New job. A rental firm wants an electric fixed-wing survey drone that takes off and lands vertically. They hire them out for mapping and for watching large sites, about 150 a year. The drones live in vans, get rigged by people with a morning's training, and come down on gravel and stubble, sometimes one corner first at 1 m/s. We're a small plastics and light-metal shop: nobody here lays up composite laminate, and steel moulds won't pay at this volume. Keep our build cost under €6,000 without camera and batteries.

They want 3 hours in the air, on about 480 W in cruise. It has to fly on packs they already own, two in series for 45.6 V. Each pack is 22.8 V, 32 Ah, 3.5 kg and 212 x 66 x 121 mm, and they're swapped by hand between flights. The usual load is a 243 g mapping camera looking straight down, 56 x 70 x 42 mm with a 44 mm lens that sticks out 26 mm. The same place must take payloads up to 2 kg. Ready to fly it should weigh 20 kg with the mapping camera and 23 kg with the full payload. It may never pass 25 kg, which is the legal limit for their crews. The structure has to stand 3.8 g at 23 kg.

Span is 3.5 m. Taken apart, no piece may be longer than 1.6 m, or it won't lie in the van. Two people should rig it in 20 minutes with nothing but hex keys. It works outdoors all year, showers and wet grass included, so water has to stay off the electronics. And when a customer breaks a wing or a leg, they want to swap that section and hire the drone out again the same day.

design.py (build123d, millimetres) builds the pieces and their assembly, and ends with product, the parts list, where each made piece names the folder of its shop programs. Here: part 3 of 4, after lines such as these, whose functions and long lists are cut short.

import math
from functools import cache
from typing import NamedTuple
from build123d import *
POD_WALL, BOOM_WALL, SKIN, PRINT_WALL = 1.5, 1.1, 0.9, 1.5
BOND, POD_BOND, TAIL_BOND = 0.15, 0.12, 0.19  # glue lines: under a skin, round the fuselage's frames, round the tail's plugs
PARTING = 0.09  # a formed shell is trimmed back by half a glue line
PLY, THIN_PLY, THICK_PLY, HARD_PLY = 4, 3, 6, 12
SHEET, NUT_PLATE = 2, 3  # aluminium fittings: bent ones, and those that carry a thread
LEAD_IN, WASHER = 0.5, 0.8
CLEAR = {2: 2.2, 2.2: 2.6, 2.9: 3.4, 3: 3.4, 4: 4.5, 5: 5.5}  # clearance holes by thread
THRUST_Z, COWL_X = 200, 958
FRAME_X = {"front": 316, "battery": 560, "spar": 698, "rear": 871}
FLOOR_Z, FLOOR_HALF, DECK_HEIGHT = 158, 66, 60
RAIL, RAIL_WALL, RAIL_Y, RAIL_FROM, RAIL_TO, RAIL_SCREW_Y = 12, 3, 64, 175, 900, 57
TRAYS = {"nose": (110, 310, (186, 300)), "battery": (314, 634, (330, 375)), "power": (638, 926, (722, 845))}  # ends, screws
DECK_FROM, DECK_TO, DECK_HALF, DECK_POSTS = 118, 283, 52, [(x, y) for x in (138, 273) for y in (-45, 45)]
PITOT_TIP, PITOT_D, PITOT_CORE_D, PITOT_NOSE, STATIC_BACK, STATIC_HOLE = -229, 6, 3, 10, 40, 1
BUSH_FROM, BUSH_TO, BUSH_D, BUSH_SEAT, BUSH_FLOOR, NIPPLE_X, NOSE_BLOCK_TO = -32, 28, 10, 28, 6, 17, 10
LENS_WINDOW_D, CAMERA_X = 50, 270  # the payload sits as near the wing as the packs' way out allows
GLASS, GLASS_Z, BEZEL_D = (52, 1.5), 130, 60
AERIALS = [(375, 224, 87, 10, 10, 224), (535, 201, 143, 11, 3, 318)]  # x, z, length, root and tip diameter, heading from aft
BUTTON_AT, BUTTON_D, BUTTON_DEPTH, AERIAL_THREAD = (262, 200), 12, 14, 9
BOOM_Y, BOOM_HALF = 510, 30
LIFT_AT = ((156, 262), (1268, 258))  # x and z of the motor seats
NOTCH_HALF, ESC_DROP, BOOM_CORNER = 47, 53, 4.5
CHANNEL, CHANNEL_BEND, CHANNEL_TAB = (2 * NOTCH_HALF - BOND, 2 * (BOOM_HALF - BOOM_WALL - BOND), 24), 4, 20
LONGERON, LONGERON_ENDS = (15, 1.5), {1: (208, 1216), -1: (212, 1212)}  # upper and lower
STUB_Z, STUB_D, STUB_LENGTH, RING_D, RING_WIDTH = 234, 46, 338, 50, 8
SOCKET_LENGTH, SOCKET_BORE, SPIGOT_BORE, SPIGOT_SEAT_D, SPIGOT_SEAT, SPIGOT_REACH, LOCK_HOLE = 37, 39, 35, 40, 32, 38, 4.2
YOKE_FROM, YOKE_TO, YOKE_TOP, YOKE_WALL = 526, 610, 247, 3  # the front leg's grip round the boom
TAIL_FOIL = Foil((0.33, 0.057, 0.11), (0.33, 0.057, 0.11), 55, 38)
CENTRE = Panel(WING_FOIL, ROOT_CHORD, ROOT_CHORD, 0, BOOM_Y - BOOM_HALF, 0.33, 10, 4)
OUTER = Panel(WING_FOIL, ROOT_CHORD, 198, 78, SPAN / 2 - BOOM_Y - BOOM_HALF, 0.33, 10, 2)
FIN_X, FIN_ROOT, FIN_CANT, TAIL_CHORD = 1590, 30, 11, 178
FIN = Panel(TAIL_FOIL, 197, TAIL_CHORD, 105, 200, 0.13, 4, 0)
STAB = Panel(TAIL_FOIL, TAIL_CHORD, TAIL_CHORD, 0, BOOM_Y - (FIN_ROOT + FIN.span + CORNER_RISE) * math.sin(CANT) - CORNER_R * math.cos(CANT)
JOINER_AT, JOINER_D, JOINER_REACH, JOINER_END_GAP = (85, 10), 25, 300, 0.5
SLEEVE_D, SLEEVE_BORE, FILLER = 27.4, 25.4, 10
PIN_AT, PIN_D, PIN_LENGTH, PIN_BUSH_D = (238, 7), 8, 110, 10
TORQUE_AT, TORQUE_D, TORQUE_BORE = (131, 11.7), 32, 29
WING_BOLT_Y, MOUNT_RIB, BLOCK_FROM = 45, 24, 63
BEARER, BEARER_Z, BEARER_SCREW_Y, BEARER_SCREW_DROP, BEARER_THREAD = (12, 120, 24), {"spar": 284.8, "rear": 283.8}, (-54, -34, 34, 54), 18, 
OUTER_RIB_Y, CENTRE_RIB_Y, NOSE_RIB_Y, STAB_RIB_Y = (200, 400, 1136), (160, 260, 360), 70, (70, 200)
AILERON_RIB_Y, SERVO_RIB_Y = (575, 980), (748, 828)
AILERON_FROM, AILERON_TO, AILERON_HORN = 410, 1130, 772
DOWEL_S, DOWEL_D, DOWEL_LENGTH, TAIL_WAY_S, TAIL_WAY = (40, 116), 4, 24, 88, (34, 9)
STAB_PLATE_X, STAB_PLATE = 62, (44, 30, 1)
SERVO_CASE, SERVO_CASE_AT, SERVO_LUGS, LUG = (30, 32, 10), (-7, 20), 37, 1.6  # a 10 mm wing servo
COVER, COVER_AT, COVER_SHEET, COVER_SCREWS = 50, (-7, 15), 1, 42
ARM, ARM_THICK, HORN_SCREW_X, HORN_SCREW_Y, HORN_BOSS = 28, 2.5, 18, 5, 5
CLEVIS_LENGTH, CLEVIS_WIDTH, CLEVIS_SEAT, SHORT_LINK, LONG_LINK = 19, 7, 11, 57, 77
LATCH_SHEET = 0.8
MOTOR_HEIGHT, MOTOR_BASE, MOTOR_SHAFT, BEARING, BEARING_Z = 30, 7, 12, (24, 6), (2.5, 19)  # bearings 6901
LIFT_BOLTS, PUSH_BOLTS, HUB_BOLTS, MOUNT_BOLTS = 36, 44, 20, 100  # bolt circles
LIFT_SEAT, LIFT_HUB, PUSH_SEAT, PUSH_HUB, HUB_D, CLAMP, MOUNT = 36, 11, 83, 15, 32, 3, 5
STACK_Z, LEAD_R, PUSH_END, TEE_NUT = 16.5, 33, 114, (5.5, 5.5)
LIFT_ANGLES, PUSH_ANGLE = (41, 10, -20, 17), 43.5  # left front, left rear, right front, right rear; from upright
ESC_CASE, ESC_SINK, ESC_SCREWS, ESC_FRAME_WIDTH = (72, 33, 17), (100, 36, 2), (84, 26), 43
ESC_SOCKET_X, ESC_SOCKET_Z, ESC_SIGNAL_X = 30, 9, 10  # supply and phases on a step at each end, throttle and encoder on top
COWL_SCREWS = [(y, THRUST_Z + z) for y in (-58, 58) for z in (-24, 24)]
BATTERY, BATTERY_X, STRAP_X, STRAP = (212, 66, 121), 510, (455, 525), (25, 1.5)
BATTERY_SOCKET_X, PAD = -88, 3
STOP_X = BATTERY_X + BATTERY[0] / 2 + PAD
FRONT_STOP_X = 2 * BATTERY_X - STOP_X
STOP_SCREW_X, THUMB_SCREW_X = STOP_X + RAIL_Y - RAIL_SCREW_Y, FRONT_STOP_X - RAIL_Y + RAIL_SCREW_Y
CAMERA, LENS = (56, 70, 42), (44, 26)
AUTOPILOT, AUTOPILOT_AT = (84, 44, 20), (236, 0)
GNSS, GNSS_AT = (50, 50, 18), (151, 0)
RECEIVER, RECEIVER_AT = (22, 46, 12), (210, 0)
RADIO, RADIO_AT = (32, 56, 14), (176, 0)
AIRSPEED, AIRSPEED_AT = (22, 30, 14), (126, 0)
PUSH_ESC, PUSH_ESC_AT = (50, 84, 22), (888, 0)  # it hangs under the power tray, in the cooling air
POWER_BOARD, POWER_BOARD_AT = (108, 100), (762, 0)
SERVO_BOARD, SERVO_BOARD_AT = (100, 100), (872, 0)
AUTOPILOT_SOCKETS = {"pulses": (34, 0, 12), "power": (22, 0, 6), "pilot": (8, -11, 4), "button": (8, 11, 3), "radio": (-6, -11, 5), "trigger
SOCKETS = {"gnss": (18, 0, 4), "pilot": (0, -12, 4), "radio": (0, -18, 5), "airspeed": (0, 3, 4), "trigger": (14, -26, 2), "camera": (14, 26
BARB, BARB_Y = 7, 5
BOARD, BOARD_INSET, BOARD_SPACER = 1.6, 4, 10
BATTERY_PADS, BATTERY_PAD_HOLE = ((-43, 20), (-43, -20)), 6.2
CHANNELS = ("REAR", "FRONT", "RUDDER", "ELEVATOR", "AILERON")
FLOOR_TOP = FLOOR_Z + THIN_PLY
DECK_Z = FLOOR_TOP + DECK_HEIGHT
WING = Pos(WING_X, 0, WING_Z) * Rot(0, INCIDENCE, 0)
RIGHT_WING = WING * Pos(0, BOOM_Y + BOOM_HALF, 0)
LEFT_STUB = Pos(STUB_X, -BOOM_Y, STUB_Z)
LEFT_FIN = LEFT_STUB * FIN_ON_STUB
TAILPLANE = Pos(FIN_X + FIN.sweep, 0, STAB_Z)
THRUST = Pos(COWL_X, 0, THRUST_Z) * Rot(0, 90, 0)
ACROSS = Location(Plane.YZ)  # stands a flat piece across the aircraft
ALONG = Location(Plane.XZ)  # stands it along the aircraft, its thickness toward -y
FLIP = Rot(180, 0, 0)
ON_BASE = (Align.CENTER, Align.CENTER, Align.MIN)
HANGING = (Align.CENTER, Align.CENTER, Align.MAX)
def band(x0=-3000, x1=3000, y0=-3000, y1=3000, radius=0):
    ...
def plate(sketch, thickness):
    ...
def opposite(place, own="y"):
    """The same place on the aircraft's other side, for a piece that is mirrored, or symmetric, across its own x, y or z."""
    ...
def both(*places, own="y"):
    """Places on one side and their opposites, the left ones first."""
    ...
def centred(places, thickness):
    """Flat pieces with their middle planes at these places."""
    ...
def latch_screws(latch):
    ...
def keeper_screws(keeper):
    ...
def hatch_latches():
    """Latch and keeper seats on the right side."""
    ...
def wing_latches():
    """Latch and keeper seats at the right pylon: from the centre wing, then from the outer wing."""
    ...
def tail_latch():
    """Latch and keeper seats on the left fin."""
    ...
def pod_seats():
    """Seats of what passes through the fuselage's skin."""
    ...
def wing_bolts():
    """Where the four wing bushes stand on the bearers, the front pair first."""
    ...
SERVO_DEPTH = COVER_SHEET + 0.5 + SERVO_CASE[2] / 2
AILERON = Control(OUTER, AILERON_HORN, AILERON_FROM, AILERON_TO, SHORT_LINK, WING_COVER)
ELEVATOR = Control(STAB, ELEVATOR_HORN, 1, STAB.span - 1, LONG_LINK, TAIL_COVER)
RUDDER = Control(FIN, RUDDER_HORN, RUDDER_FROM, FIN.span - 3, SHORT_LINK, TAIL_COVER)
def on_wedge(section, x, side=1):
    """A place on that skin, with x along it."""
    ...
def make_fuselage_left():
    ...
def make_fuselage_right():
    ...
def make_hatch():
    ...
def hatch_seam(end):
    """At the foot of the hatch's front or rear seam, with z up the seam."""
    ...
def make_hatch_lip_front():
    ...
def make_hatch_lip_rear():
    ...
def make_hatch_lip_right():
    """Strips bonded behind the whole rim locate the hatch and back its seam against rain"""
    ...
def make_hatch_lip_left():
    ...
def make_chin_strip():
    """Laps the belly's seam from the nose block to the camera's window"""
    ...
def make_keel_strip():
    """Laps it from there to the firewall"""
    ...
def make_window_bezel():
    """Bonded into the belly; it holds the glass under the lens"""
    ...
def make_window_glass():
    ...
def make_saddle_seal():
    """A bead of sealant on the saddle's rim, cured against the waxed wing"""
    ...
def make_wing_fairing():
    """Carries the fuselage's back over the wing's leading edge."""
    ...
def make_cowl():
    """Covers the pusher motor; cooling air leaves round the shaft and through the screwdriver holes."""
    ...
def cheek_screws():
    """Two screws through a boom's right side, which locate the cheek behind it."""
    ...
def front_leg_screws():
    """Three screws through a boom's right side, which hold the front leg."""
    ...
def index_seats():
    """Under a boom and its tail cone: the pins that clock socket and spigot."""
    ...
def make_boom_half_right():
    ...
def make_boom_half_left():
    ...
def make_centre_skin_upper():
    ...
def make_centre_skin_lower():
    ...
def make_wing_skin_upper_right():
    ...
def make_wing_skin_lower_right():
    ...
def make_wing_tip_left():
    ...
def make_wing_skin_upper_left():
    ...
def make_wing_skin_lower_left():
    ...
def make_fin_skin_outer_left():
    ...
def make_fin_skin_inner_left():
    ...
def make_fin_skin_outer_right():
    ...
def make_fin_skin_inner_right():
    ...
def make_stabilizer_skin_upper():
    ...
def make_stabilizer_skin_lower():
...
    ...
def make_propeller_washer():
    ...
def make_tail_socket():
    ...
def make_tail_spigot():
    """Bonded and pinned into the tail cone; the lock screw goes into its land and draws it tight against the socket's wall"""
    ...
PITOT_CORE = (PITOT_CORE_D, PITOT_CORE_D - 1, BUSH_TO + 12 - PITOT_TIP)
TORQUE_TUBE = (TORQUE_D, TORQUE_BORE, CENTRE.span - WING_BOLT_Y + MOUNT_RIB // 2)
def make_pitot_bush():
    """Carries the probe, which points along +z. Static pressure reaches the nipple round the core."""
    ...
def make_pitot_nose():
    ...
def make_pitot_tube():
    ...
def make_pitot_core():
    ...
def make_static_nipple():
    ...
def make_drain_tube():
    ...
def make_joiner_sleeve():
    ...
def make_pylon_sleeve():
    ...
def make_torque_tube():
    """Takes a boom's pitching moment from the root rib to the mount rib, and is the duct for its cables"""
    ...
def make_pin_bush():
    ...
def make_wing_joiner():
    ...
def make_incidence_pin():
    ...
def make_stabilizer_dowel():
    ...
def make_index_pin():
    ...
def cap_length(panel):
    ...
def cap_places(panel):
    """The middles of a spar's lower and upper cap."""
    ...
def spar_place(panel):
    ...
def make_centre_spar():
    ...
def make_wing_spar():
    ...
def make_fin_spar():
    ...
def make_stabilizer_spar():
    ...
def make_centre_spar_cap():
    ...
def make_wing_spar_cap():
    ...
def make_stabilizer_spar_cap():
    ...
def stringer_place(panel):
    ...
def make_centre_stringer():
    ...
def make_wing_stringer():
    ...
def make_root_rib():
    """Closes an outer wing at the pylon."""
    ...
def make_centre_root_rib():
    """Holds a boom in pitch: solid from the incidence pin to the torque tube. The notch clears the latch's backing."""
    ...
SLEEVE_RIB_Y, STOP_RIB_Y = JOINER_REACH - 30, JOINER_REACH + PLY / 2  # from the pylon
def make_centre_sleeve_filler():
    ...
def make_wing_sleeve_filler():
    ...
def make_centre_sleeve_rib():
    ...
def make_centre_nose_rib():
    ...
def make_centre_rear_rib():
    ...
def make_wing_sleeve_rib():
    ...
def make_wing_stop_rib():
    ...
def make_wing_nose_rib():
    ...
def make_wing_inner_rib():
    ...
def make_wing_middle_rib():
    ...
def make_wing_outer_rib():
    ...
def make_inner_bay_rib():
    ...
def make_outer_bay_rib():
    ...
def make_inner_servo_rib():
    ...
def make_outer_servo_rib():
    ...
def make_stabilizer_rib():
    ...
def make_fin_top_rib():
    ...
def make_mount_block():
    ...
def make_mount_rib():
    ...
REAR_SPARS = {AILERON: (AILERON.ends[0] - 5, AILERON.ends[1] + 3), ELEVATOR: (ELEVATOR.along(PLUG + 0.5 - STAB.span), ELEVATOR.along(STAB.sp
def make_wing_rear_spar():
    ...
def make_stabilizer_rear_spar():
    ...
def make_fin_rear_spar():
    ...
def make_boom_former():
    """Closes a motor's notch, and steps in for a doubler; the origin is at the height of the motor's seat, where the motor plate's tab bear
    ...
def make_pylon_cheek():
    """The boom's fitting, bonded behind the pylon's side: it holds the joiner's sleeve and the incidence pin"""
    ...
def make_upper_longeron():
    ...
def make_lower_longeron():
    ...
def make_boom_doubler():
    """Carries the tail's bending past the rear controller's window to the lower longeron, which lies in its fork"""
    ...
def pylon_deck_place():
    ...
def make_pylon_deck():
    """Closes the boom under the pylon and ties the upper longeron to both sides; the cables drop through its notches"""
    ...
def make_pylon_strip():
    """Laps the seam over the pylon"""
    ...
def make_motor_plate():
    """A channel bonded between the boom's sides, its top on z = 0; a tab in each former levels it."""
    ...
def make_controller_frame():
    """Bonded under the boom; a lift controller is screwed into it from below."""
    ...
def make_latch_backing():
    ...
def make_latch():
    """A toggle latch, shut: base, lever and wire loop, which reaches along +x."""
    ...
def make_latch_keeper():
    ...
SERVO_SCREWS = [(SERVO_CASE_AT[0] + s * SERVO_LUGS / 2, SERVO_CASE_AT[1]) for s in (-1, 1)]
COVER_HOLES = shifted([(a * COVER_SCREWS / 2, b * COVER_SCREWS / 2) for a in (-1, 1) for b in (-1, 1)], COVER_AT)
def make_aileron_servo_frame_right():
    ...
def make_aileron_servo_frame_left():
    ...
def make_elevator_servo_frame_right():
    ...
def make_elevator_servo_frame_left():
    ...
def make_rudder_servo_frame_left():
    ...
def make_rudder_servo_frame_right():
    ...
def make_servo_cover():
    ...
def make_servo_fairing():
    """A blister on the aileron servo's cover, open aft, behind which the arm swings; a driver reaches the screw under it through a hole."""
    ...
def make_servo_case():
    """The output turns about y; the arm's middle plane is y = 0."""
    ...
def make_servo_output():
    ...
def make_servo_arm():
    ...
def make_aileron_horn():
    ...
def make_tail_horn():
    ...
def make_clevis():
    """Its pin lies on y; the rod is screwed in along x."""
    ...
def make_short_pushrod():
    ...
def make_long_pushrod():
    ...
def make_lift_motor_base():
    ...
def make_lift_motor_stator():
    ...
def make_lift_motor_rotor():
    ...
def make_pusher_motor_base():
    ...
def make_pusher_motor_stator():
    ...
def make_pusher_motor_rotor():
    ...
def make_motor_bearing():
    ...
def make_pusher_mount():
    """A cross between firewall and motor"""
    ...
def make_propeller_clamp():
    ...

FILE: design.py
# ======== Electrics

@cache
def make_lift_controller():
    """Its case stands on z = 0 and comes out of the boom with its plugs on; the finned plate hangs below in the airstream."""
    with BuildPart() as controller:
        with BuildSketch():
            RectangleRounded(*ESC_CASE[:2], 2)
        extrude(amount=ESC_SOCKET_Z)
        Box(2 * ESC_SOCKET_X - 14, *ESC_CASE[1:], align=ON_BASE)
        sockets = [(ESC_SOCKET_X, ESC_SOCKET_Z, 8.6, 15.9, 8.2), (-ESC_SOCKET_X, ESC_SOCKET_Z, 8.4, 19.4, 8.2),  # XT60, MR60
                   (ESC_SIGNAL_X, ESC_CASE[2], 5.7, 6.4, 4.7), (-ESC_SIGNAL_X, ESC_CASE[2], 4.6, 5.4, 3.2)]  # JST PA, JST GH
        for x, z, *size in sockets:
            with Locations((x, 0, z)):
                Box(*size, align=HANGING, mode=Mode.SUBTRACT)
        with Locations(*[(ESC_SOCKET_X, s * 3.6) for s in (-1, 1)], *[(-ESC_SOCKET_X, s * 6) for s in (-1, 0, 1)]):
            Cylinder(1.75, ESC_SOCKET_Z - 0.5, align=ON_BASE)
        with BuildSketch():
            RectangleRounded(*ESC_SINK[:2], 3)
            with GridLocations(*ESC_SCREWS, 2, 2):
                Circle(CLEAR[3] / 2, mode=Mode.SUBTRACT)
        extrude(amount=-ESC_SINK[2])
        with GridLocations(6, 0, 13, 1):
            Box(2.5, ESC_SINK[1], ESC_SINK[2] + 4, align=HANGING)
    return controller.part


def boxed_unit(size, sockets):
    """A case on z = 0 with two M3 holes below and JST GH sockets on top."""
    with BuildPart() as case:
        with BuildSketch():
            RectangleRounded(*size[:2], 3)
        extrude(amount=size[2])
        chamfer(case.edges().group_by(Axis.Z)[-1], 1)
        with Locations(*unit_screws(size)):
            Cylinder(1.5, 7, align=ON_BASE, mode=Mode.SUBTRACT)
        for x, y, pins in sockets:
            with Locations((x, y, size[2])):
                Box(4.6, 1.25 * pins + 1.7, 3.2, align=HANGING, mode=Mode.SUBTRACT)
    return case.part


def make_flight_controller():
    return boxed_unit(AUTOPILOT, AUTOPILOT_SOCKETS.values())


def make_satellite_receiver():
    with BuildPart() as receiver:
        add(boxed_unit(GNSS, [SOCKETS["gnss"]]))
        with Locations((-5, 0, GNSS[2])):
            Cylinder(14, 40, align=ON_BASE)
        fillet(receiver.edges().sort_by(Axis.Z)[-1], 6)
    return receiver.part


def make_pilot_receiver():
    return boxed_unit(RECEIVER, [SOCKETS["pilot"]])


def make_telemetry_radio():
    return boxed_unit(RADIO, [SOCKETS["radio"]])


def make_airspeed_sensor():
    with BuildPart() as sensor:
        add(boxed_unit(AIRSPEED, [SOCKETS["airspeed"]]))
        with Locations(*[Pos(-AIRSPEED[0] / 2, s * BARB_Y, AIRSPEED[2] / 2) * Rot(0, -90, 0) for s in (-1, 1)]):
            Cylinder(1.5, BARB, align=ON_BASE)
    return sensor.part


def make_camera():
    with BuildPart() as camera:
        add(boxed_unit(CAMERA, [SOCKETS["trigger"], SOCKETS["camera"]]))
        Cylinder(LENS[0] / 2, LENS[1], align=HANGING)
        with Locations((0, 0, -LENS[1])):
            Cone(LENS[0] / 2 - 3, 10, 4, align=ON_BASE, mode=Mode.SUBTRACT)
    return camera.part


def make_pusher_controller():
    with BuildPart() as controller:
        add(boxed_unit(PUSH_ESC, []))
        with Locations((0, 0, PUSH_ESC[2])):
            with GridLocations(0, 6, 1, 12):
                Box(PUSH_ESC[0], 3.5, 10, mode=Mode.SUBTRACT)
    return controller.part


@cache
def make_battery():
    with BuildPart() as pack:
        Box(*BATTERY, align=ON_BASE)
        fillet(pack.edges().filter_by(Axis.X), 4)
        with Locations((BATTERY_SOCKET_X, 0, BATTERY[2])):
            Box(12.4, 23.4, 10.2, align=HANGING, mode=Mode.SUBTRACT)
            Box(8, 19, 10.2, align=HANGING)
            with GridLocations(0, 11, 1, 2):
                Cylinder(2.25, 10.2, align=HANGING, mode=Mode.SUBTRACT)
    return pack.part


@cache
def make_battery_strap():
    """Round both packs, the tray and its rails."""
    width, thick = STRAP
    half, bottom, top = FLOOR_HALF, FLOOR_Z - RAIL, FLOOR_TOP + BATTERY[2]
    with BuildPart() as strap:
        with BuildSketch(Plane.YZ):
            add(band(-half - thick, half + thick, bottom - thick, top + thick, 2 + thick))
            add(band(-half, half, bottom, top, 2), mode=Mode.SUBTRACT)
        extrude(amount=width / 2, both=True)
    return strap.part


def side_nets(side):
    """The pins of the plug that serves one side's three servos and two lift controllers."""
    return [f"SERVO_{side}"] * 3 + ["GND"] * 4 + [f"{c}_{side}" for c in CHANNELS[::-1]] + ["GND"]


def board(size, holes=()):
    with BuildSketch() as outline:
        Rectangle(*size)
        with Locations(*board_screws(size)):
            Circle(1.6, mode=Mode.SUBTRACT)
        for at, diameter in holes:
            with Locations(at):
                Circle(diameter / 2, mode=Mode.SUBTRACT)
    return plate(outline.sketch, BOARD)


def make_power_board():
    return board(POWER_BOARD, [(at, BATTERY_PAD_HOLE) for at in BATTERY_PADS])


def make_regulator_board():
    return board(SERVO_BOARD)


def aerial(length, root, tip):
    """A whip along x on a knuckle, whose bulkhead thread points into the skin."""
    with BuildPart() as whip:
        add(turned([(0, -AERIAL_THREAD), (3, -AERIAL_THREAD), (3, 0), (6, 0), (6, 13), (4, 15), (0, 15)]))
        with Locations(Pos(0, 0, 8) * Rot(0, 88, 0)):
            add(turned([(0, 0), (root / 2, 0), (root / 2, 0.4 * length), (tip / 2, length - 1), (tip / 2 - 1, length), (0, length)]))
    return whip.part


def make_short_aerial():
    return aerial(*AERIALS[0][2:5])


def make_long_aerial():
    return aerial(*AERIALS[1][2:5])


def make_arming_button():
    return turned([(0, -BUTTON_DEPTH), (BUTTON_D / 2, -BUTTON_DEPTH), (BUTTON_D / 2, 0), (7.5, 0), (7, 1.5), (4, 1.5), (4, 2.5), (0, 2.5)])


# ======== Fasteners

def screw(kind, d, length):
    """The head stands on z = 0."""
    across, high = {"ISO4762": ({2: 3.8, 3: 5.5, 4: 7}.get(d), d), "ISO7380": (1.9 * d, 0.55 * d), "TAPPING": (1.9 * d, 0.83 * d)}[kind]
    tip = [(0.1 * d, -length), (d / 2, 0.8 * d - length)] if kind == "TAPPING" else [(0.38 * d, -length), (d / 2, 0.12 * d - length)]
    crown = {"ISO4762": [(1, 0.9), (0.9, 1)], "ISO7380": [(1, 0.15), (0.9, 0.4), (0.4, 1)], "TAPPING": [(1, 0.58), (0.67, 1)]}[kind]
    with BuildPart() as part:
        add(turned([(0, -length), *tip, (d / 2, 0), (across / 2, 0), *((r * across / 2, z * high) for r, z in crown), (0, high)]))
        with BuildSketch(Plane.XY.offset(high)):
            RegularPolygon((0.45 if kind == "ISO4762" else 0.36) * d, 6)
        extrude(amount=-0.55 * high, mode=Mode.SUBTRACT)
    return part.part


def hexagon(flats, high, bore, insert=0.0):
    """A nut or threaded spacer; insert is the height of a lock nut's collar."""
    with BuildPart() as nut:
        with BuildSketch():
            RegularPolygon(flats / 2, 6, major_radius=False)
        extrude(amount=high)
        if insert:
            Cylinder(0.46 * flats, high + insert, align=ON_BASE)
        Hole(bore / 2)
    return nut.part


@cache
def make_tee_nut():
    barrel, length = TEE_NUT
    return turned([(2, -1), (7, -1), (7, 0), (barrel / 2, 0), (barrel / 2, length), (2, length)])


@cache
def make_tapping_screw_2_2x6_5():
    return screw("TAPPING", 2.2, 6.5)


@cache
def make_tapping_screw_2_2x9_5():
    return screw("TAPPING", 2.2, 9.5)


@cache
def make_tapping_screw_2_9x9_5():
    return screw("TAPPING", 2.9, 9.5)


@cache
def make_tapping_screw_2_9x13():
    return screw("TAPPING", 2.9, 13)


@cache
def make_cap_screw_m2x10():
    return screw("ISO4762", 2, 10)


@cache
def make_cap_screw_m3x20():
    return screw("ISO4762", 3, 20)


@cache
def make_cap_screw_m4x8():
    return screw("ISO4762", 4, 8)


@cache
def make_cap_screw_m4x12():
    return screw("ISO4762", 4, 12)


@cache
def make_cap_screw_m4x16():
    return screw("ISO4762", 4, 16)


@cache
def make_button_screw_m3x6():
    return screw("ISO7380", 3, 6)


@cache
def make_button_screw_m3x8():
    return screw("ISO7380", 3, 8)


@cache
def make_button_screw_m3x10():
    return screw("ISO7380", 3, 10)


@cache
def make_button_screw_m4x12():
    return screw("ISO7380", 4, 12)


@cache
def make_button_screw_m5x55():
    return screw("ISO7380", 5, 55)

@cache
def make_button_screw_m5x25():
    return screw("ISO7380", 5, 25)


@cache
def make_thumb_screw():
    return turned([(0, -10), (1.5, -10), (1.5, 0), (3, 0), (3, 10), (6, 10), (6, 14), (0, 14)])


@cache
def make_washer_m4():
    return tube(9, 4.3, WASHER)


@cache
def make_washer_m10():
    return tube(20, 10.5, 2)


@cache
def make_deck_spacer():
    return hexagon(5.5, DECK_HEIGHT, 3)


@cache
def make_board_spacer():
    return hexagon(5.5, BOARD_SPACER, 3)


@cache
def make_aerial_nut():
    return hexagon(10, 3, 6)


@cache
def make_button_nut():
    return hexagon(18, 6, BUTTON_D)


@cache
def make_propeller_nut():
    return hexagon(13, 6.8, 8, insert=2.4)


@cache
def make_clevis_nut():
    return hexagon(4, 1.6, 2)


# ======== Assembly

def per_control(places, own="y"):
    """Copies at the six servos: left and right aileron, elevator and rudder."""
    stations = (AILERON, RIGHT_WING), (ELEVATOR, TAILPLANE), (RUDDER, LEFT_FIN)
    return [p for control, panel in stations for p in both(*[panel * control.frame * q for q in places(control)], own=own)]


def ribs(panel_place, *stations, thickness=PLY):
    return centred(both(*[panel_place * Pos(0, y, 0) * ALONG for y in stations], own="z"), thickness)


def bolt_circle(places, diameter, z):
    return [p * Rot(0, 0, 45 + 90 * k) * Pos(diameter / 2, 0, z) for p in places for k in range(4)]


def upward(points, z):
    return [Pos(x, y, z) * FLIP for x, y in points]


if __name__ == "__main__":
    left_wing, right_fin = opposite(RIGHT_WING), opposite(LEFT_FIN)
    booms = both(Pos(0, BOOM_Y, 0))
    lifts = both(*[Pos(x, BOOM_Y, z) * Rot(0, 0, 180 * k) for k, (x, z) in enumerate(LIFT_AT)])
    rotors = [Pos(p.position) * Rot(0, 0, turn) for p, turn in zip(lifts, LIFT_ANGLES)]
    controllers = [p * Pos(0, 0, -ESC_DROP - NUT_PLATE) for p in lifts]
    pusher = THRUST * Pos(0, 0, MOUNT)
    pusher_hub = pusher * Pos(0, 0, PUSH_SEAT) * Rot(0, 0, -PUSH_ANGLE)
    probe = Pos(0, 0, THRUST_Z) * Rot(0, -90, 0)
    seats = pod_seats()
    latch_pairs = [*hatch_latches(), *wing_latches(), tail_latch()]
    latches, keepers = ([p for pair in latch_pairs for p in both(pair[k])] for k in (0, 1))
    under_latches = [p * Pos(0, 0, -wall - BOND - NUT_PLATE) for p, wall in zip(latches, [POD_WALL] * 4 + [SKIN] * 6)]
    under_keepers = [p * Rot(0, 0, 90) * Pos(0, 0, -wall - BOND - NUT_PLATE) for p, wall in zip(keepers, [POD_WALL] * 4 + [BOOM_WALL] * 4)]
    hinges = per_control(lambda c: [Pos()])
    strips = per_control(lambda c: [Pos(0, sum(c.ends) / 2, 0) * on_wedge(c.panel.foil, 0)])
    rear_spars = per_control(lambda c: [Pos(0, sum(REAR_SPARS[c]) / 2, 0)])
    servos = per_control(lambda c: [c.servo])
    eyes = lambda c: [c.servo * Pos(0, 0, -ARM), c.servo * Pos(c.link, 0, -ARM) * Rot(0, 180, 0)]
    board_z = FLOOR_TOP + BOARD_SPACER
    bearer_screws = [Pos(FRAME_X[name] + THICK_PLY, y, z - BEARER_SCREW_DROP) * ACROSS for name, z in BEARER_Z.items() for y in BEARER_SCREW_Y]

    assembly = Compound(children=[
        Pos() * make_fuselage_left(),  # Fuselage left-1
        Pos() * make_fuselage_right(),  # Fuselage right-1
        Pos() * make_hatch(),  # Hatch-1
        Pos() * make_hatch_lip_left(),  # Hatch lip left-1
        Pos() * make_hatch_lip_right(),  # Hatch lip right-1
        hatch_seam("front") * make_hatch_lip_front(),  # Hatch lip front-1
        hatch_seam("rear") * make_hatch_lip_rear(),  # Hatch lip rear-1
        Pos() * make_chin_strip(),  # Chin strip-1
        Pos() * make_keel_strip(),  # Keel strip-1
        Pos() * make_window_bezel(),  # Window bezel-1
        Pos(CAMERA_X, 0, GLASS_Z) * make_window_glass(),  # Window glass-1
        Pos() * make_saddle_seal(),  # Saddle seal-1
        Pos() * make_wing_fairing(),  # Wing fairing-1
        Pos() * make_cowl(),  # Cowl-1
        *[Pos(COWL_X + 3, y, z) * ACROSS * make_tapping_screw_2_9x9_5() for y, z in COWL_SCREWS],  # Cowl screw
        Pos() * make_nose_block(),  # Nose block-1
        Pos(FRAME_X["front"], 0, 0) * ACROSS * make_front_frame(),  # Front frame-1
        SILL * make_battery_sill(),  # Battery sill-1
        *[p * make_tapping_screw_2_9x13() for p in both(seats["sill"])],  # Sill screw
        Pos(FRAME_X["battery"], 0, 0) * ACROSS * make_battery_frame(),  # Battery frame-1
        Pos(FRAME_X["spar"], 0, 0) * ACROSS * make_spar_frame(),  # Spar frame-1
        Pos(FRAME_X["rear"], 0, 0) * ACROSS * make_rear_frame(),  # Rear frame-1
        Pos(COWL_X - THICK_PLY, 0, 0) * ACROSS * make_firewall(),  # Firewall-1
        *[p * make_tee_nut() for p in bolt_circle([THRUST], MOUNT_BOLTS, -THICK_PLY)],  # Tee nut
        *[Pos(FRAME_X[name], 0, z - BEARER[2] / 2) * ACROSS * make_wing_bearer() for name, z in BEARER_Z.items()],  # Wing bearer
        *[p * make_washer_m4() for p in bearer_screws],  # Bearer washer
        *[p * Pos(0, 0, WASHER) * make_cap_screw_m4x16() for p in bearer_screws],  # Bearer screw
        Pos(RAIL_TO, -RAIL_Y, FLOOR_Z) * Rot(0, 180, 0) * make_tray_rail_left(),  # Tray rail left-1
        Pos(RAIL_FROM, RAIL_Y, FLOOR_Z) * FLIP * make_tray_rail_right(),  # Tray rail right-1
        Pos(0, 0, FLOOR_Z) * make_nose_tray(),  # Nose tray-1
        Pos(0, 0, FLOOR_Z) * make_battery_tray(),  # Battery tray-1
        Pos(0, 0, FLOOR_Z) * make_power_tray(),  # Power tray-1
        *[Pos(x, y, FLOOR_TOP) * make_button_screw_m3x8() for name in TRAYS for x, y in tray_screws(name)],  # Tray screw
        Pos(STOP_X, RAIL_Y, FLOOR_TOP) * Rot(0, 0, -90) * make_battery_stop(),  # Battery stop-1
        Pos(FRONT_STOP_X, -RAIL_Y, FLOOR_TOP) * Rot(0, 0, 90) * make_battery_stop(),  # Battery stop-2
        *[Pos(x, 0, FLOOR_TOP) * ACROSS * make_battery_pad() for x in (STOP_X - PAD, FRONT_STOP_X)],  # Battery pad
        *[Pos(STOP_SCREW_X, s * RAIL_SCREW_Y, FLOOR_TOP + RAIL_WALL) * make_button_screw_m3x10() for s in (-1, 1)],  # Stop screw
        *[Pos(THUMB_SCREW_X, s * RAIL_SCREW_Y, FLOOR_TOP + RAIL_WALL) * make_thumb_screw() for s in (-1, 1)],  # Thumb screw
        *[Pos(BATTERY_X, s * BATTERY[1] / 2, FLOOR_TOP) * make_battery() for s in (-1, 1)],  # Battery
        *[Pos(x, 0, 0) * make_battery_strap() for x in STRAP_X],  # Battery strap
        *[Pos(x, y, FLOOR_TOP) * make_deck_spacer() for x, y in DECK_POSTS],  # Deck spacer
        Pos(0, 0, DECK_Z) * make_avionics_deck(),  # Avionics deck-1
        *[Pos(x, y, DECK_Z + THIN_PLY) * make_button_screw_m3x8() for x, y in DECK_POSTS],  # Deck screw
        Pos(*AUTOPILOT_AT, DECK_Z + THIN_PLY) * make_flight_controller(),  # Flight controller-1
        Pos(*GNSS_AT, DECK_Z + THIN_PLY) * make_satellite_receiver(),  # Satellite receiver-1
        Pos(*RECEIVER_AT, FLOOR_TOP) * make_pilot_receiver(),  # Pilot receiver-1
        Pos(*RADIO_AT, FLOOR_TOP) * make_telemetry_radio(),  # Telemetry radio-1
        Pos(*AIRSPEED_AT, FLOOR_TOP) * make_airspeed_sensor(),  # Airspeed sensor-1
        Pos(CAMERA_X, 0, FLOOR_TOP) * make_camera(),  # Camera-1
        Pos(*PUSH_ESC_AT, FLOOR_Z) * FLIP * make_pusher_controller(),  # Pusher controller-1
        *[Pos(x, y, FLOOR_TOP) * make_button_screw_m3x8() for x, y in PUSH_ESC_SCREWS],  # Pusher controller screw
        *[p * make_button_screw_m3x8() for p in upward(NOSE_SCREWS + DECK_POSTS, FLOOR_Z)],  # Nose tray screw
        *[p * make_button_screw_m3x8() for p in upward(DECK_SCREWS, DECK_Z)],  # Avionics screw
        *[p * make_button_screw_m3x8() for p in upward(BOARD_POSTS, FLOOR_Z)],  # Power tray screw
        *[Pos(x, y, FLOOR_TOP) * make_board_spacer() for x, y in BOARD_POSTS],  # Board spacer
        Pos(*POWER_BOARD_AT, board_z) * make_power_board(),  # Power board-1
        Pos(*SERVO_BOARD_AT, board_z) * Rot(0, 0, 180) * make_regulator_board(),  # Regulator board-1
        *[Pos(x, y, board_z + BOARD) * make_button_screw_m3x6() for x, y in BOARD_POSTS],  # Board screw
        Pos(BUSH_TO, 0, 0) * probe * make_pitot_bush(),  # Pitot bush-1
        Pos(BUSH_FROM + BUSH_SEAT, 0, 0) * probe * make_pitot_tube(),  # Pitot tube-1
        Pos(PITOT_TIP + PITOT_CORE[2], 0, 0) * probe * make_pitot_core(),  # Pitot core-1
        Pos(PITOT_TIP + PITOT_NOSE, 0, 0) * probe * make_pitot_nose(),  # Pitot nose-1
        Pos(NIPPLE_X, 0, THRUST_Z + PITOT_D / 2 - 0.5) * make_static_nipple(),  # Static nipple-1
        seats["vent"] * Pos(0, 0, -2) * make_drain_tube(),  # Drain tube-1
        seats["aerials"][0] * Rot(0, 0, AERIALS[0][5]) * make_short_aerial(),  # Short aerial-1
        seats["aerials"][1] * Rot(0, 0, AERIALS[1][5]) * make_long_aerial(),  # Long aerial-1
        *[p * Pos(0, 0, -POD_WALL - 0.1) * FLIP * make_aerial_nut() for p in seats["aerials"]],  # Aerial nut
        seats["button"] * make_arming_button(),  # Arming button-1
        seats["button"] * Pos(0, 0, -POD_WALL - 0.3) * FLIP * make_button_nut(),  # Button nut-1
        THRUST * make_pusher_mount(),  # Pusher mount-1
        *[p * make_cap_screw_m4x12() for p in bolt_circle([THRUST], MOUNT_BOLTS, MOUNT)],  # Mount screw
        *[p * FLIP * make_cap_screw_m4x12() for p in bolt_circle([THRUST], PUSH_BOLTS, 0)],  # Pusher motor screw
        pusher * make_pusher_motor_base(),  # Pusher motor base-1
        pusher * make_pusher_motor_stator(),  # Pusher motor stator-1
        *[pusher * Pos(0, 0, z) * make_motor_bearing() for z in BEARING_Z],  # Pusher motor bearing
        pusher * make_pusher_motor_rotor(),  # Pusher motor rotor-1
        pusher_hub * Pos(0, 0, PUSH_HUB) * FLIP * make_pusher_propeller(),  # Pusher propeller-1
        pusher_hub * Pos(0, 0, PUSH_HUB) * make_propeller_washer(),  # Propeller washer-1
        pusher_hub * Pos(0, 0, PUSH_HUB + PROP_WASHER.length) * make_propeller_nut(),  # Propeller nut-1
        WING * make_centre_skin_upper(),  # Centre skin upper-1
        WING * make_centre_skin_lower(),  # Centre skin lower-1
        WING * spar_place(CENTRE) * Pos(0, 0, -CENTRE.web / 2) * make_centre_spar(),  # Centre spar-1
        *[WING * p * make_centre_spar_cap() for p in cap_places(CENTRE)],  # Centre spar cap
        WING * nose_place(CENTRE) * make_centre_nose_strip(),  # Centre nose strip-1
        *[p * make_centre_stringer() for p in both(WING * stringer_place(CENTRE))],  # Centre stringer
        *[p * make_torque_tube() for p in both(WING * Pos(TORQUE_AT[0], CENTRE.span - PARTING, TORQUE_AT[1]) * ALONG)],  # Torque tube
        *[p * make_centre_root_rib() for p in ribs(WING, CENTRE.span - HARD_PLY / 2, thickness=HARD_PLY)],  # Centre root rib
        *[p * make_root_rib() for p in ribs(RIGHT_WING, THICK_PLY / 2, thickness=THICK_PLY)],  # Root rib
        *[p * make_pin_bush() for y in (-2 * BOOM_HALF, HARD_PLY) for p in both(RIGHT_WING * Pos(PIN_AT[0], y, PIN_AT[1]) * ALONG)],  # Pin bush
        *[p * make_centre_sleeve_rib() for p in ribs(WING, CENTRE.span - SLEEVE_RIB_Y, CENTRE.span - 1.5 * HARD_PLY - 0.1, thickness=HARD_PLY)],  # Centre sleeve rib
        *[p * make_centre_nose_rib() for p in ribs(WING, CENTRE.span - STOP_RIB_Y) + ribs(WING, NOSE_RIB_Y)],  # Centre nose rib
        *[p * make_centre_rear_rib() for p in ribs(WING, *CENTRE_RIB_Y)],  # Centre rear rib
        *[p * make_mount_block() for p in ribs(WING, WING_BOLT_Y, thickness=MOUNT_RIB)],  # Mount block
        *[p * make_mount_rib() for p in ribs(WING, WING_BOLT_Y, thickness=MOUNT_RIB)],  # Mount rib
        *[p * Pos(0, 0, FRONT_BUSH.length) * FLIP * make_front_wing_bush() for p in wing_bolts()[:2]],  # Front wing bush
        *[p * Pos(0, 0, REAR_BUSH.length) * FLIP * make_rear_wing_bush() for p in wing_bolts()[2:]],  # Rear wing bush
        *[p * make_washer_m10() for p in wing_bolts()],  # Wing washer
        *[p * Pos(0, 0, FRONT_BUSH.length) * make_button_screw_m5x55() for p in wing_bolts()[:2]],  # Front wing bolt
        *[p * Pos(0, 0, REAR_BUSH.length) * make_button_screw_m5x25() for p in wing_bolts()[2:]],  # Rear wing bolt
        *[p * make_joiner_sleeve() for y in (-2 * BOOM_HALF, JOINER_REACH) for p in both(RIGHT_WING * Pos(JOINER_AT[0], y, JOINER_AT[1]) * ALONG)],  # Joiner sleeve
        *[p * make_centre_sleeve_filler() for p in centred(both(WING * Pos(0, CENTRE.span, JOINER_AT[1]) * FLIP, own="z"), FILLER)],  # Centre sleeve filler
        *[p * make_wing_sleeve_filler() for p in centred(both(RIGHT_WING * Pos(0, 0, JOINER_AT[1]), own="z"), FILLER)],  # Wing sleeve filler
        *[p * make_wing_joiner() for p in both(RIGHT_WING * Pos(JOINER_AT[0], JOINER_REACH - JOINER_END_GAP, JOINER_AT[1]) * ALONG)],  # Wing joiner
        *[p * make_incidence_pin() for p in both(WING * Pos(PIN_AT[0], BOOM_Y + PIN_LENGTH / 2, PIN_AT[1]) * ALONG)],  # Incidence pin
        left_wing * make_wing_skin_upper_left(),  # Wing skin upper left-1
        left_wing * make_wing_skin_lower_left(),  # Wing skin lower left-1
        left_wing * make_wing_tip_left(),  # Wing tip left-1
        RIGHT_WING * make_wing_skin_upper_right(),  # Wing skin upper right-1
        RIGHT_WING * make_wing_skin_lower_right(),  # Wing skin lower right-1
        RIGHT_WING * make_wing_tip_right(),  # Wing tip right-1
        opposite(RIGHT_WING * nose_place(OUTER)) * make_wing_nose_strip_left(),  # Wing nose strip left-1
        RIGHT_WING * nose_place(OUTER) * make_wing_nose_strip_right(),  # Wing nose strip right-1
        *[p * make_wing_stringer() for p in both(RIGHT_WING * stringer_place(OUTER))],  # Wing stringer
        *[p * make_wing_spar() for p in centred(both(RIGHT_WING * spar_place(OUTER), own="z"), OUTER.web)],  # Wing spar
        *[p * make_wing_spar_cap() for p in both(*[RIGHT_WING * q for q in cap_places(OUTER)], own="z")],  # Wing spar cap
        *[p * make_wing_rear_spar() for p in rear_spars[:2]],  # Wing rear spar
        *[p * make_wing_sleeve_rib() for p in ribs(RIGHT_WING, SLEEVE_RIB_Y, thickness=HARD_PLY)],  # Wing sleeve rib
        *[p * make_wing_stop_rib() for p in ribs(RIGHT_WING, STOP_RIB_Y)],  # Wing stop rib
        *[p * make_wing_nose_rib() for p in ribs(RIGHT_WING, AILERON_HORN)],  # Wing nose rib
        *[p * make_wing_inner_rib() for p in ribs(RIGHT_WING, OUTER_RIB_Y[0])],  # Wing inner rib
        *[p * make_wing_middle_rib() for p in ribs(RIGHT_WING, OUTER_RIB_Y[1])],  # Wing middle rib
        *[p * make_wing_outer_rib() for p in ribs(RIGHT_WING, OUTER_RIB_Y[2])],  # Wing outer rib
        *[p * make_inner_bay_rib() for p in ribs(RIGHT_WING, AILERON_RIB_Y[0])],  # Inner bay rib
        *[p * make_outer_bay_rib() for p in ribs(RIGHT_WING, AILERON_RIB_Y[1])],  # Outer bay rib
        *[p * make_inner_servo_rib() for p in ribs(RIGHT_WING, SERVO_RIB_Y[0])],  # Inner servo rib
        *[p * make_outer_servo_rib() for p in ribs(RIGHT_WING, SERVO_RIB_Y[1])],  # Outer servo rib
        *[p * make_boom_half_left() for p in booms],  # Boom half left
        *[p * make_boom_half_right() for p in booms],  # Boom half right
        *[p * Pos(x, 0, 0) * ACROSS * make_boom_former() for p in lifts for x in (-NOTCH_HALF - PLY, NOTCH_HALF)],  # Boom former
        *[p * make_upper_longeron() for p in booms],  # Upper longeron
        *[p * make_lower_longeron() for p in booms],  # Lower longeron
        *[p * make_boom_doubler() for p in booms],  # Boom doubler
        *[p * pylon_deck_place() * make_pylon_deck() for p in booms],  # Pylon deck
        *[p * make_pylon_strip() for p in booms],  # Pylon strip
        *[p * make_pylon_cheek() for p in centred([b * Pos(0, s * (CHANNEL[1] - SHEET) / 2, 0) * ALONG for b in booms for s in (-1, 1)], SHEET)],  # Pylon cheek
        *[b * p * make_tapping_screw_2_2x6_5() for b in booms for p in both(*cheek_screws())],  # Cheek screw
        *[b * make_front_leg() for b in booms],  # Front leg
        *[b * p * Pos(0, 0, -BOOM_WALL - BOND - NUT_PLATE) * make_front_leg_plate() for b in booms for p in both(front_leg_screws()[1])],  # Front leg plate
        *[b * p * Pos(0, 0, YOKE_WALL) * make_button_screw_m3x8() for b in booms for p in both(*front_leg_screws())],  # Front leg screw
        *[p * WING * Pos(JOINER_AT[0], CHANNEL[1] / 2, JOINER_AT[1]) * ALONG * make_pylon_sleeve() for p in booms],  # Pylon sleeve
        *[p * make_motor_plate() for p in lifts],  # Motor plate
        *[p * make_controller_frame() for p in controllers],  # Controller frame
        *[p * make_lift_controller() for p in controllers],  # Lift controller
        *[p * Pos(a * ESC_SCREWS[0] / 2, b * ESC_SCREWS[1] / 2, -ESC_SINK[2]) * FLIP * make_button_screw_m3x6() for p in controllers for a in (-1, 1) for b in (-1, 1)],  # Controller screw
        *[p * make_lift_motor_base() for p in lifts],  # Lift motor base
        *[p * make_lift_motor_stator() for p in lifts],  # Lift motor stator
        *[p * Pos(0, 0, z) * make_motor_bearing() for p in lifts for z in BEARING_Z],  # Lift motor bearing
        *[p * make_lift_motor_rotor() for p in rotors],  # Lift motor rotor
        *[p * FLIP * make_cap_screw_m4x8() for p in bolt_circle(lifts, LIFT_BOLTS, -SHEET)],  # Lift motor screw
        *[rotors[k] * Pos(0, 0, LIFT_SEAT) * make_lift_propeller_cw() for k in (0, 3)],  # Lift propeller CW
        *[rotors[k] * Pos(0, 0, LIFT_SEAT) * make_lift_propeller_ccw() for k in (1, 2)],  # Lift propeller CCW
        *[p * Pos(0, 0, LIFT_SEAT + LIFT_HUB) * make_propeller_clamp() for p in rotors],  # Propeller clamp
        *[p * make_cap_screw_m3x20() for p in bolt_circle(rotors, HUB_BOLTS, LIFT_SEAT + LIFT_HUB + CLAMP)],  # Hub screw
        *[p * make_tail_socket() for p in both(LEFT_STUB * Rot(0, -90, 180))],  # Tail socket
        *[p * make_tail_spigot() for p in both(LEFT_STUB * Pos(SPIGOT_SEAT, 0, 0) * Rot(0, -90, 180))],  # Tail spigot
        *[p * make_button_screw_m4x12() for p in both(LEFT_STUB * Pos(-RING_WIDTH / 2, 0, -RING_D / 2) * FLIP)],  # Tail lock screw
        *[b * p * FLIP * make_index_pin() for p in index_seats() for b in booms],  # Index pin
        LEFT_STUB * make_tail_cone_left(),  # Tail cone left-1
        opposite(LEFT_STUB) * make_tail_cone_right(),  # Tail cone right-1
        booms[0] * make_tail_leg_left(),  # Tail leg left-1
        booms[1] * make_tail_leg_right(),  # Tail leg right-1
        LEFT_FIN * make_fin_skin_outer_left(),  # Fin skin outer left-1
        LEFT_FIN * make_fin_skin_inner_left(),  # Fin skin inner left-1
        right_fin * make_fin_skin_outer_right(),  # Fin skin outer right-1
        right_fin * make_fin_skin_inner_right(),  # Fin skin inner right-1
        *[p * make_fin_spar() for p in centred(both(LEFT_FIN * spar_place(FIN), own="z"), FIN.web)],  # Fin spar
        *[p * make_fin_rear_spar() for p in rear_spars[4:]],  # Fin rear spar
        *[p * make_fin_top_rib() for p in ribs(LEFT_FIN, FIN.span - PLY / 2)],  # Fin top rib
        TAILPLANE * make_stabilizer_skin_upper(),  # Stabilizer skin upper-1
        TAILPLANE * make_stabilizer_skin_lower(),  # Stabilizer skin lower-1
        TAILPLANE * make_stabilizer_tip_left(),  # Stabilizer tip left-1
        TAILPLANE * make_stabilizer_tip_right(),  # Stabilizer tip right-1
        TAILPLANE * spar_place(STAB) * Pos(0, 0, -STAB.web / 2) * make_stabilizer_spar(),  # Stabilizer spar-1
        *[TAILPLANE * p * make_stabilizer_spar_cap() for p in cap_places(STAB)],  # Stabilizer spar cap
        *[p * make_stabilizer_rib() for p in ribs(TAILPLANE, *STAB_RIB_Y)],  # Stabilizer rib
        rear_spars[3] * make_stabilizer_rear_spar(),  # Stabilizer rear spar-1
        *[p * make_stabilizer_dowel() for p in both(*[q * Pos(0, 0, -DOWEL_LENGTH / 2) for q in dowel_seats()])],  # Stabilizer dowel
        TAILPLANE * Pos(STAB_PLATE_X, 0, TAIL_FOIL.upper[1] * TAIL_CHORD) * make_aerial_pad(),  # Aerial pad-1
        *[p * make_latch() for p in latches],  # Latch
        *[p * make_latch_keeper() for p in keepers],  # Latch keeper
        *[p * make_latch_backing() for p in under_latches + under_keepers],  # Latch backing
        *[p * Pos(0, 0, LATCH_SHEET) * make_tapping_screw_2_2x6_5() for a, b in zip(latches, keepers) for p in latch_screws(a) + keeper_screws(b)],  # Latch screw
        hinges[0] * make_aileron_left(),  # Aileron left-1
        hinges[1] * make_aileron_right(),  # Aileron right-1
        hinges[2] * make_elevator_left(),  # Elevator left-1
        hinges[3] * make_elevator_right(),  # Elevator right-1
        hinges[4] * make_rudder_left(),  # Rudder left-1
        hinges[5] * make_rudder_right(),  # Rudder right-1
        *[p * make_aileron_hinge() for p in strips[:2]],  # Aileron hinge
        *[p * make_elevator_hinge() for p in strips[2:4]],  # Elevator hinge
        *[p * make_rudder_hinge() for p in strips[4:]],  # Rudder hinge
        *[p * make_aileron_horn() for p in hinges[:2]],  # Aileron horn
        *[p * make_tail_horn() for p in hinges[2:]],  # Tail horn
        *[p * make_tapping_screw_2_2x9_5() for p in per_control(lambda c: horn_screws(c.panel.foil))],  # Horn screw
        servos[0] * make_aileron_servo_frame_left(),  # Aileron servo frame left-1
        servos[1] * make_aileron_servo_frame_right(),  # Aileron servo frame right-1
        servos[2] * make_elevator_servo_frame_left(),  # Elevator servo frame left-1
        servos[3] * make_elevator_servo_frame_right(),  # Elevator servo frame right-1
        servos[4] * make_rudder_servo_frame_left(),  # Rudder servo frame left-1
        servos[5] * make_rudder_servo_frame_right(),  # Rudder servo frame right-1
        *[p * make_servo_case() for p in per_control(lambda c: [c.servo], "z")],  # Servo case
        *[p * make_servo_output() for p in per_control(lambda c: [c.servo], "x")],  # Servo output
        *[p * make_servo_arm() for p in per_control(lambda c: [c.servo], "x")],  # Servo arm
        *[p * make_button_screw_m3x6() for p in per_control(lambda c: [c.servo * Pos(0, -ARM_THICK / 2, 0) * ALONG])],  # Arm screw
        *[p * make_tapping_screw_2_2x6_5() for p in per_control(lambda c: [c.servo * q for q in upward(SERVO_SCREWS, -LUG / 2)])],  # Servo screw

        *[p * make_servo_cover() for p in centred(per_control(lambda c: [c.servo * Pos(0, 0, COVER_SHEET / 2 - SERVO_DEPTH)], "z"), COVER_SHEET)],  # Servo cover
        *[p * make_tapping_screw_2_2x6_5() for p in per_control(lambda c: [c.servo * q for q in upward(COVER_HOLES, -SERVO_DEPTH)])],  # Cover screw
        *[p * Pos(0, 0, -SERVO_DEPTH) * make_servo_fairing() for p in servos[:2]],  # Servo fairing
        *[p * make_clevis() for p in per_control(eyes)],  # Clevis
        *[p * make_cap_screw_m2x10() for p in per_control(lambda c: [q * Pos(0, -CLEVIS_WIDTH / 2, 0) * ALONG for q in eyes(c)])],  # Clevis screw
        *[p * make_clevis_nut() for p in per_control(lambda c: [q * Pos(0, CLEVIS_WIDTH / 2, 0) * ALONG * FLIP for q in eyes(c)])],  # Clevis nut
        *[p * Pos(CLEVIS_SEAT, 0, 0) * Rot(0, -90, 0) * make_short_pushrod() for p in [per_control(eyes)[2 * k] for k in (0, 1, 4, 5)]],  # Short pushrod
        *[p * Pos(CLEVIS_SEAT, 0, 0) * Rot(0, -90, 0) * make_long_pushrod() for p in [per_control(eyes)[2 * k] for k in (2, 3)]],  # Long pushrod
    ])

    # ---- Pieces
    GREY, BLACK = "#7d8391 paint", "black plastic"
    SIDES = ((1, "left", -1), (2, "right", 1))
    SURFACES = [f"{kind} {side}" for kind in ("Aileron", "Elevator", "Rudder") for side in ("left", "right")]
    ROTORS = ["left front rotor", "left rear rotor", "right front rotor", "right rear rotor"]
    PROPELLERS = ["Lift propeller CW-1", "Lift propeller CCW-1", "Lift propeller CCW-2", "Lift propeller CW-2"]
    HORNS = ["Aileron horn-1", "Aileron horn-2", "Tail horn-1", "Tail horn-2", "Tail horn-3", "Tail horn-4"]
    RODS = ["Short pushrod-1", "Short pushrod-2", "Long pushrod-1", "Long pushrod-2", "Short pushrod-3", "Short pushrod-4"]
    STRIPS = [f"{kind} hinge-{n}" for kind in ("Aileron", "Elevator", "Rudder") for n in (1, 2)]
    HINGE_SKINS = ["Wing skin upper left-1", "Wing skin upper right-1", "Stabilizer skin upper-1", "Stabilizer skin upper-1", "Fin skin outer left-1", "Fin skin outer right-1"]
    SERVO_SKINS = [name.replace("upper", "lower").replace("outer", "inner") for name in HINGE_SKINS]

    def handed(*names):
        return [f"{name} {side}" for name in names for side in ("left", "right")]

    def batch(name, count, k=0):
        """The k-th set of so many copies."""
        return [f"{name}-{k * count + n + 1}" for n in range(count)]

    def made(material, finish, *names, **more):
        return {name: {"folder": name.lower().replace(" ", "_"), "material": material, "finish": finish, **more} for name in names}

    def bought(what, material, finish, grams, **more):
        return {"bought": what, "material": material, "finish": finish, "grams": grams, **more}

    def standard(what, *names):
        return {name: {"bought": what, "material": "stainless steel 304", "finish": "stainless steel"} for name in names}

    def tapped(d, pitch, points, start, end, male=False):
        return [{"male": male, "d": d, "pitch": pitch, "from": [x, y, start], "to": [x, y, end]} for x, y, *_ in points]

    def on_circle(diameter):
        return [p.position for p in bolt_circle([Pos()], diameter, 0)]

    LIFT_MOTOR = "brushless outrunner motor 8014, 150 rpm/V, 48 V 2000 W, with Hall encoder"
    PUSH_MOTOR = "brushless outrunner motor 7215, long shaft, 200 rpm/V, 48 V 3000 W, with Hall encoder"
    SERVO = "digital wing servo 30x10x32, 7.4 V, 1.2 N m, metal gears 300:1, potentiometer"
    LATCH = "stainless toggle latch clip 45 mm with keeper"
    ALLOY = "aluminium 6061-T6"
    pieces = {
        **made("PC", GREY, "Hatch", "Centre skin upper", "Centre skin lower", "Stabilizer skin upper", "Stabilizer skin lower",
               *handed("Fuselage", "Boom half", "Wing skin upper", "Wing skin lower", "Fin skin outer", "Fin skin inner"), *SURFACES),
        **made("PC", BLACK, *handed("Hatch lip"), "Hatch lip front", "Hatch lip rear", "Aerial pad", "Joiner sleeve", "Pylon sleeve",
               "Chin strip", "Keel strip", "Pylon strip", "Boom doubler", "Centre nose strip", *handed("Wing nose strip")),
        **made("PC", "#dcdde6 plastic", "Servo cover"),
        **made("PA12", GREY, "Wing fairing", "Front leg", "Cowl", *handed("Wing tip", "Tail cone", "Tail leg", "Stabilizer tip")),
        **made("PA12", BLACK, "Nose block", "Window bezel", "Battery sill", "Aileron horn", "Tail horn", *handed("Aileron servo frame", "Elevator servo frame", "Rudder servo frame")),
        **made("PA12", "white plastic", "Servo fairing"),
        **made("plywood", "plywood", "Front frame", "Battery frame", "Spar frame", "Rear frame", "Firewall", "Nose tray", "Battery tray", "Power tray", "Avionics deck", "Pylon deck",
               "Root rib", "Centre root rib", "Mount block", "Mount rib", "Inner bay rib", "Outer bay rib", "Inner servo rib", "Outer servo rib",
               "Centre sleeve rib", "Centre nose rib", "Centre rear rib", "Wing sleeve rib", "Wing stop rib", "Wing nose rib", "Wing inner rib", "Wing middle rib", "Wing outer rib", "Fin top rib", "Stabilizer rib"),
        **made("plywood", "dark grey paint", "Boom former"),
        **made("spruce", "spruce", "Centre spar", "Wing spar", "Fin spar", "Stabilizer spar", "Wing rear spar", "Fin rear spar", "Stabilizer rear spar", "Centre sleeve filler", "Wing sleeve filler",
               "Centre stringer", "Wing stringer"),
        **made("foam", "black rubber", "Battery pad"),
        **made("fabric", "#7d8391 fabric", "Aileron hinge", "Elevator hinge", "Rudder hinge", flexible=True),
        **made(ALLOY, "aluminium", "Wing bearer", "Pylon cheek", "Front wing bush", "Rear wing bush", "Tail socket", "Tail spigot", "Pusher mount", "Propeller washer",
               "Pitot bush", "Pitot tube", "Pitot core", "Pitot nose", "Static nipple"),
        **made("aluminium 6063-T6", "aluminium", *handed("Tray rail"), "Battery stop"),
        **made(ALLOY, "black anodised", "Propeller clamp", "Drain tube"),
        **made("aluminium 5052-H32", "black anodised", "Motor plate", "Controller frame", "Latch backing", "Front leg plate"),
        **made("FR4", "green", "Power board", "Regulator board"),
        "Lift motor base": bought(LIFT_MOTOR, "aluminium", "black paint", 45, threads=tapped(4, 0.7, on_circle(LIFT_BOLTS), 0, MOTOR_BASE)),
        "Lift motor stator": bought(LIFT_MOTOR, "copper", "copper", 205),
        "Lift motor bearing": bought(LIFT_MOTOR, "steel", "steel", 10),
        "Lift motor rotor": bought(LIFT_MOTOR, "aluminium", "black paint", 140, threads=tapped(3, 0.5, on_circle(HUB_BOLTS), LIFT_SEAT, LIFT_SEAT - 8)),
        "Pusher motor base": bought(PUSH_MOTOR, "aluminium", "black paint", 60, threads=tapped(4, 0.7, on_circle(PUSH_BOLTS), 0, MOTOR_BASE)),
        "Pusher motor stator": bought(PUSH_MOTOR, "copper", "copper", 250),
        "Pusher motor bearing": bought(PUSH_MOTOR, "steel", "steel", 10),
        "Pusher motor rotor": bought(PUSH_MOTOR, "aluminium", "black paint", 190, threads=tapped(8, 1.25, [(0, 0)], PUSH_END, PUSH_SEAT + PUSH_HUB, male=True)),
        "Lift propeller CW": bought("carbon propeller 24x7.2 inch, clockwise", "carbon fibre", "#2b2b2e plastic", 62),
        "Lift propeller CCW": bought("carbon propeller 24x7.2 inch, anticlockwise", "carbon fibre", "#2b2b2e plastic", 62),
        "Pusher propeller": bought("carbon pusher propeller 21x10 inch", "carbon fibre", "#161618 plastic", 80),
        "Lift controller": bought("motor controller 80 A, 6 to 14 cells, with propeller parking and heat sink", "aluminium", "black paint", 95),
        "Pusher controller": bought("motor controller 120 A, 6 to 14 cells, with current limit, propeller parking and heat sink", "aluminium", "black paint", 150, threads=tapped(3, 0.5, unit_screws(PUSH_ESC), 0, 7)),
        "Servo case": bought(SERVO, "aluminium", "black paint", 27),
        "Servo output": bought(SERVO, "steel", "steel", 2, threads=[{"male": False, "d": 3, "pitch": 0.5, "from": [0, 0, 0], "to": [0, 7, 0]}]),
        "Servo arm": bought("servo arm 28 mm, 25-tooth spline", "aluminium", "#d23a1e paint", 2),
        "Clevis": bought("clevis M2.5 for a 2 mm pin", "PA6-GF30", BLACK, 1, threads=[{"male": False, "d": 2.5, "pitch": 0.45, "from": [CLEVIS_LENGTH, 0, 0], "to": [CLEVIS_SEAT - 1.5, 0, 0]}]),
        "Battery": bought("lithium polymer battery pack 6S 22.8 V 32 Ah 10C, with protection and thermistor", "ABS", "#2f4f8f plastic", 3500),
        "Battery strap": bought("hook-and-loop strap 25 x 600", "fabric", "black fabric", 14, flexible=True),
        "Flight controller": bought("flight controller with three inertial sensors, 14 outputs, 5 V 3 W", "ABS", "#d9742b plastic", 75, threads=tapped(3, 0.5, unit_screws(AUTOPILOT), 0, 7)),
        "Satellite receiver": bought("RTK satellite receiver with helix antenna and compass, 5 V 1 W", "ABS", BLACK, 58, threads=tapped(3, 0.5, unit_screws(GNSS), 0, 7)),
        "Pilot receiver": bought("radio control receiver 2.4 GHz and 915 MHz, 5 V 1 W", "ABS", BLACK, 15, threads=tapped(3, 0.5, unit_screws(RECEIVER), 0, 7)),
        "Telemetry radio": bought("telemetry radio 900 MHz, 5 V 4 W", "aluminium", "aluminium", 30, threads=tapped(3, 0.5, unit_screws(RADIO), 0, 7)),
        "Airspeed sensor": bought("digital differential pressure sensor, 5 V", "ABS", BLACK, 12, threads=tapped(3, 0.5, unit_screws(AIRSPEED), 0, 7)),
        "Camera": bought("mapping camera 24 MP with 25 mm lens, 12 V 6 W", "aluminium", "black paint", 243, threads=tapped(3, 0.5, unit_screws(CAMERA), 0, 7)),
        "Short aerial": bought("stub antenna 900 MHz, bulkhead, with coaxial lead", "ABS", BLACK, 12, threads=tapped(6, 0.75, [(0, 0)], 0, -AERIAL_THREAD, male=True)),
        "Long aerial": bought("whip antenna 900 MHz, bulkhead, with coaxial lead", "ABS", BLACK, 18, threads=tapped(6, 0.75, [(0, 0)], 0, -AERIAL_THREAD, male=True)),
        "Arming button": bought("push button switch M12 with lamp and lead", "aluminium", "black paint", 6, threads=tapped(BUTTON_D, 1, [(0, 0)], 0, -BUTTON_DEPTH, male=True)),
        "Latch": bought(LATCH, "stainless steel 304", "stainless steel", 6),
        "Latch keeper": bought(LATCH, "stainless steel 304", "stainless steel", 1),
        "Wing joiner": bought("roll-wrapped carbon tube 25x22x659, ground", "carbon fibre", "#1d1d20 plastic", 112),
        **{f"{name} spar cap": bought(f"pultruded carbon strip {panel.web}x{panel.cap}x{cap_length(panel)}", "carbon fibre", "#1d1d20 plastic", grams)
           for name, panel, grams in (("Centre", CENTRE, 58), ("Wing", OUTER, 36), ("Stabilizer", STAB, 5))},
        "Incidence pin": bought("carbon rod 8x110", "carbon fibre", "#1d1d20 plastic", 8),
        "Pin bush": bought("plain bush 8x10x12", "phosphor bronze", "bronze", 3),
        "Torque tube": bought("roll-wrapped carbon tube {}x{}x{}, fibres at 45 degrees".format(*TORQUE_TUBE), "carbon fibre", "#1d1d20 plastic", 100),
        **{f"{name} longeron": bought(f"pultruded carbon strip {LONGERON[0]}x{LONGERON[1]}x{end - start}", "carbon fibre", "#1d1d20 plastic", 35)
           for name, (start, end) in zip(("Upper", "Lower"), LONGERON_ENDS.values())},
        "Window glass": bought("coated optical window 52x1.5", "glass", "clear", 8),
        "Saddle seal": bought("polyurethane sealant", "TPU", "dark grey rubber", 3),
        "Thumb screw": bought("knurled thumb screw M3x10, high head, with locking patch", "stainless steel 304", "stainless steel", 6, threads=tapped(3, 0.5, [(0, 0)], 0, -10, male=True)),
        "Tee nut": bought("tee nut M4", "stainless steel 304", "stainless steel", 2, threads=tapped(4, 0.7, [(0, 0)], TEE_NUT[1], -1)),
        "Deck spacer": bought("hexagon spacer M3x60", "aluminium", "aluminium", 3, threads=tapped(3, 0.5, [(0, 0)], 0, DECK_HEIGHT)),
        "Board spacer": bought("hexagon spacer M3x10", "aluminium", "aluminium", 0.5, threads=tapped(3, 0.5, [(0, 0)], 0, BOARD_SPACER)),
        **standard("TAPPING 2.2x6.5", "Latch screw", "Servo screw", "Cover screw", "Cheek screw"),
        **standard("TAPPING 2.2x9.5", "Horn screw"),
        **standard("TAPPING 2.9x9.5", "Cowl screw"),
        **standard("TAPPING 2.9x13", "Sill screw"),
        **standard("ISO4762 M2x10", "Clevis screw"),
        **standard("ISO4762 M3x20", "Hub screw"),
        **standard("ISO4762 M4x8", "Lift motor screw"),
        **standard("ISO4762 M4x12", "Mount screw", "Pusher motor screw"),
        **standard("ISO4762 M4x16", "Bearer screw"),
        **standard("ISO7089 M4", "Bearer washer"),
        **standard("ISO7089 M10", "Wing washer"),
        **standard("ISO7380 M3x6", "Board screw", "Controller screw", "Arm screw"),
        **standard("ISO7380 M3x8", "Tray screw", "Deck screw", "Nose tray screw", "Avionics screw", "Power tray screw", "Pusher controller screw", "Front leg screw"),
        **standard("ISO7380 M3x10", "Stop screw"),
        **standard("ISO7380 M4x12", "Tail lock screw"),
        **standard("ISO7380 M5x55", "Front wing bolt"),
        **standard("ISO7380 M5x25", "Rear wing bolt"),
        **standard(f"ROD M2.5x{SHORT_LINK - 2 * CLEVIS_SEAT}", "Short pushrod"),
        **standard(f"ROD M2.5x{LONG_LINK - 2 * CLEVIS_SEAT}", "Long pushrod"),
        **standard("ISO4032 M2", "Clevis nut"),
        **standard("ISO4035 M6x0.75", "Aerial nut"),
        **standard("ISO4035 M12x1", "Button nut"),
        **standard("ISO7040 M8", "Propeller nut"),
        **standard("ISO2338 4x24", "Stabilizer dowel"),
        **standard("ISO2338 3x6", "Index pin"),
    }

    # ---- Bonds
    def glued(base, *others):
        return [[other, base, "glue"] for other in others]

    pod_frames = ["Front frame-1", "Battery sill-1", "Battery frame-1", "Spar frame-1", "Rear frame-1"]
    rear_ribs = lambda n: batch("Centre rear rib", len(CENTRE_RIB_Y), n - 1)
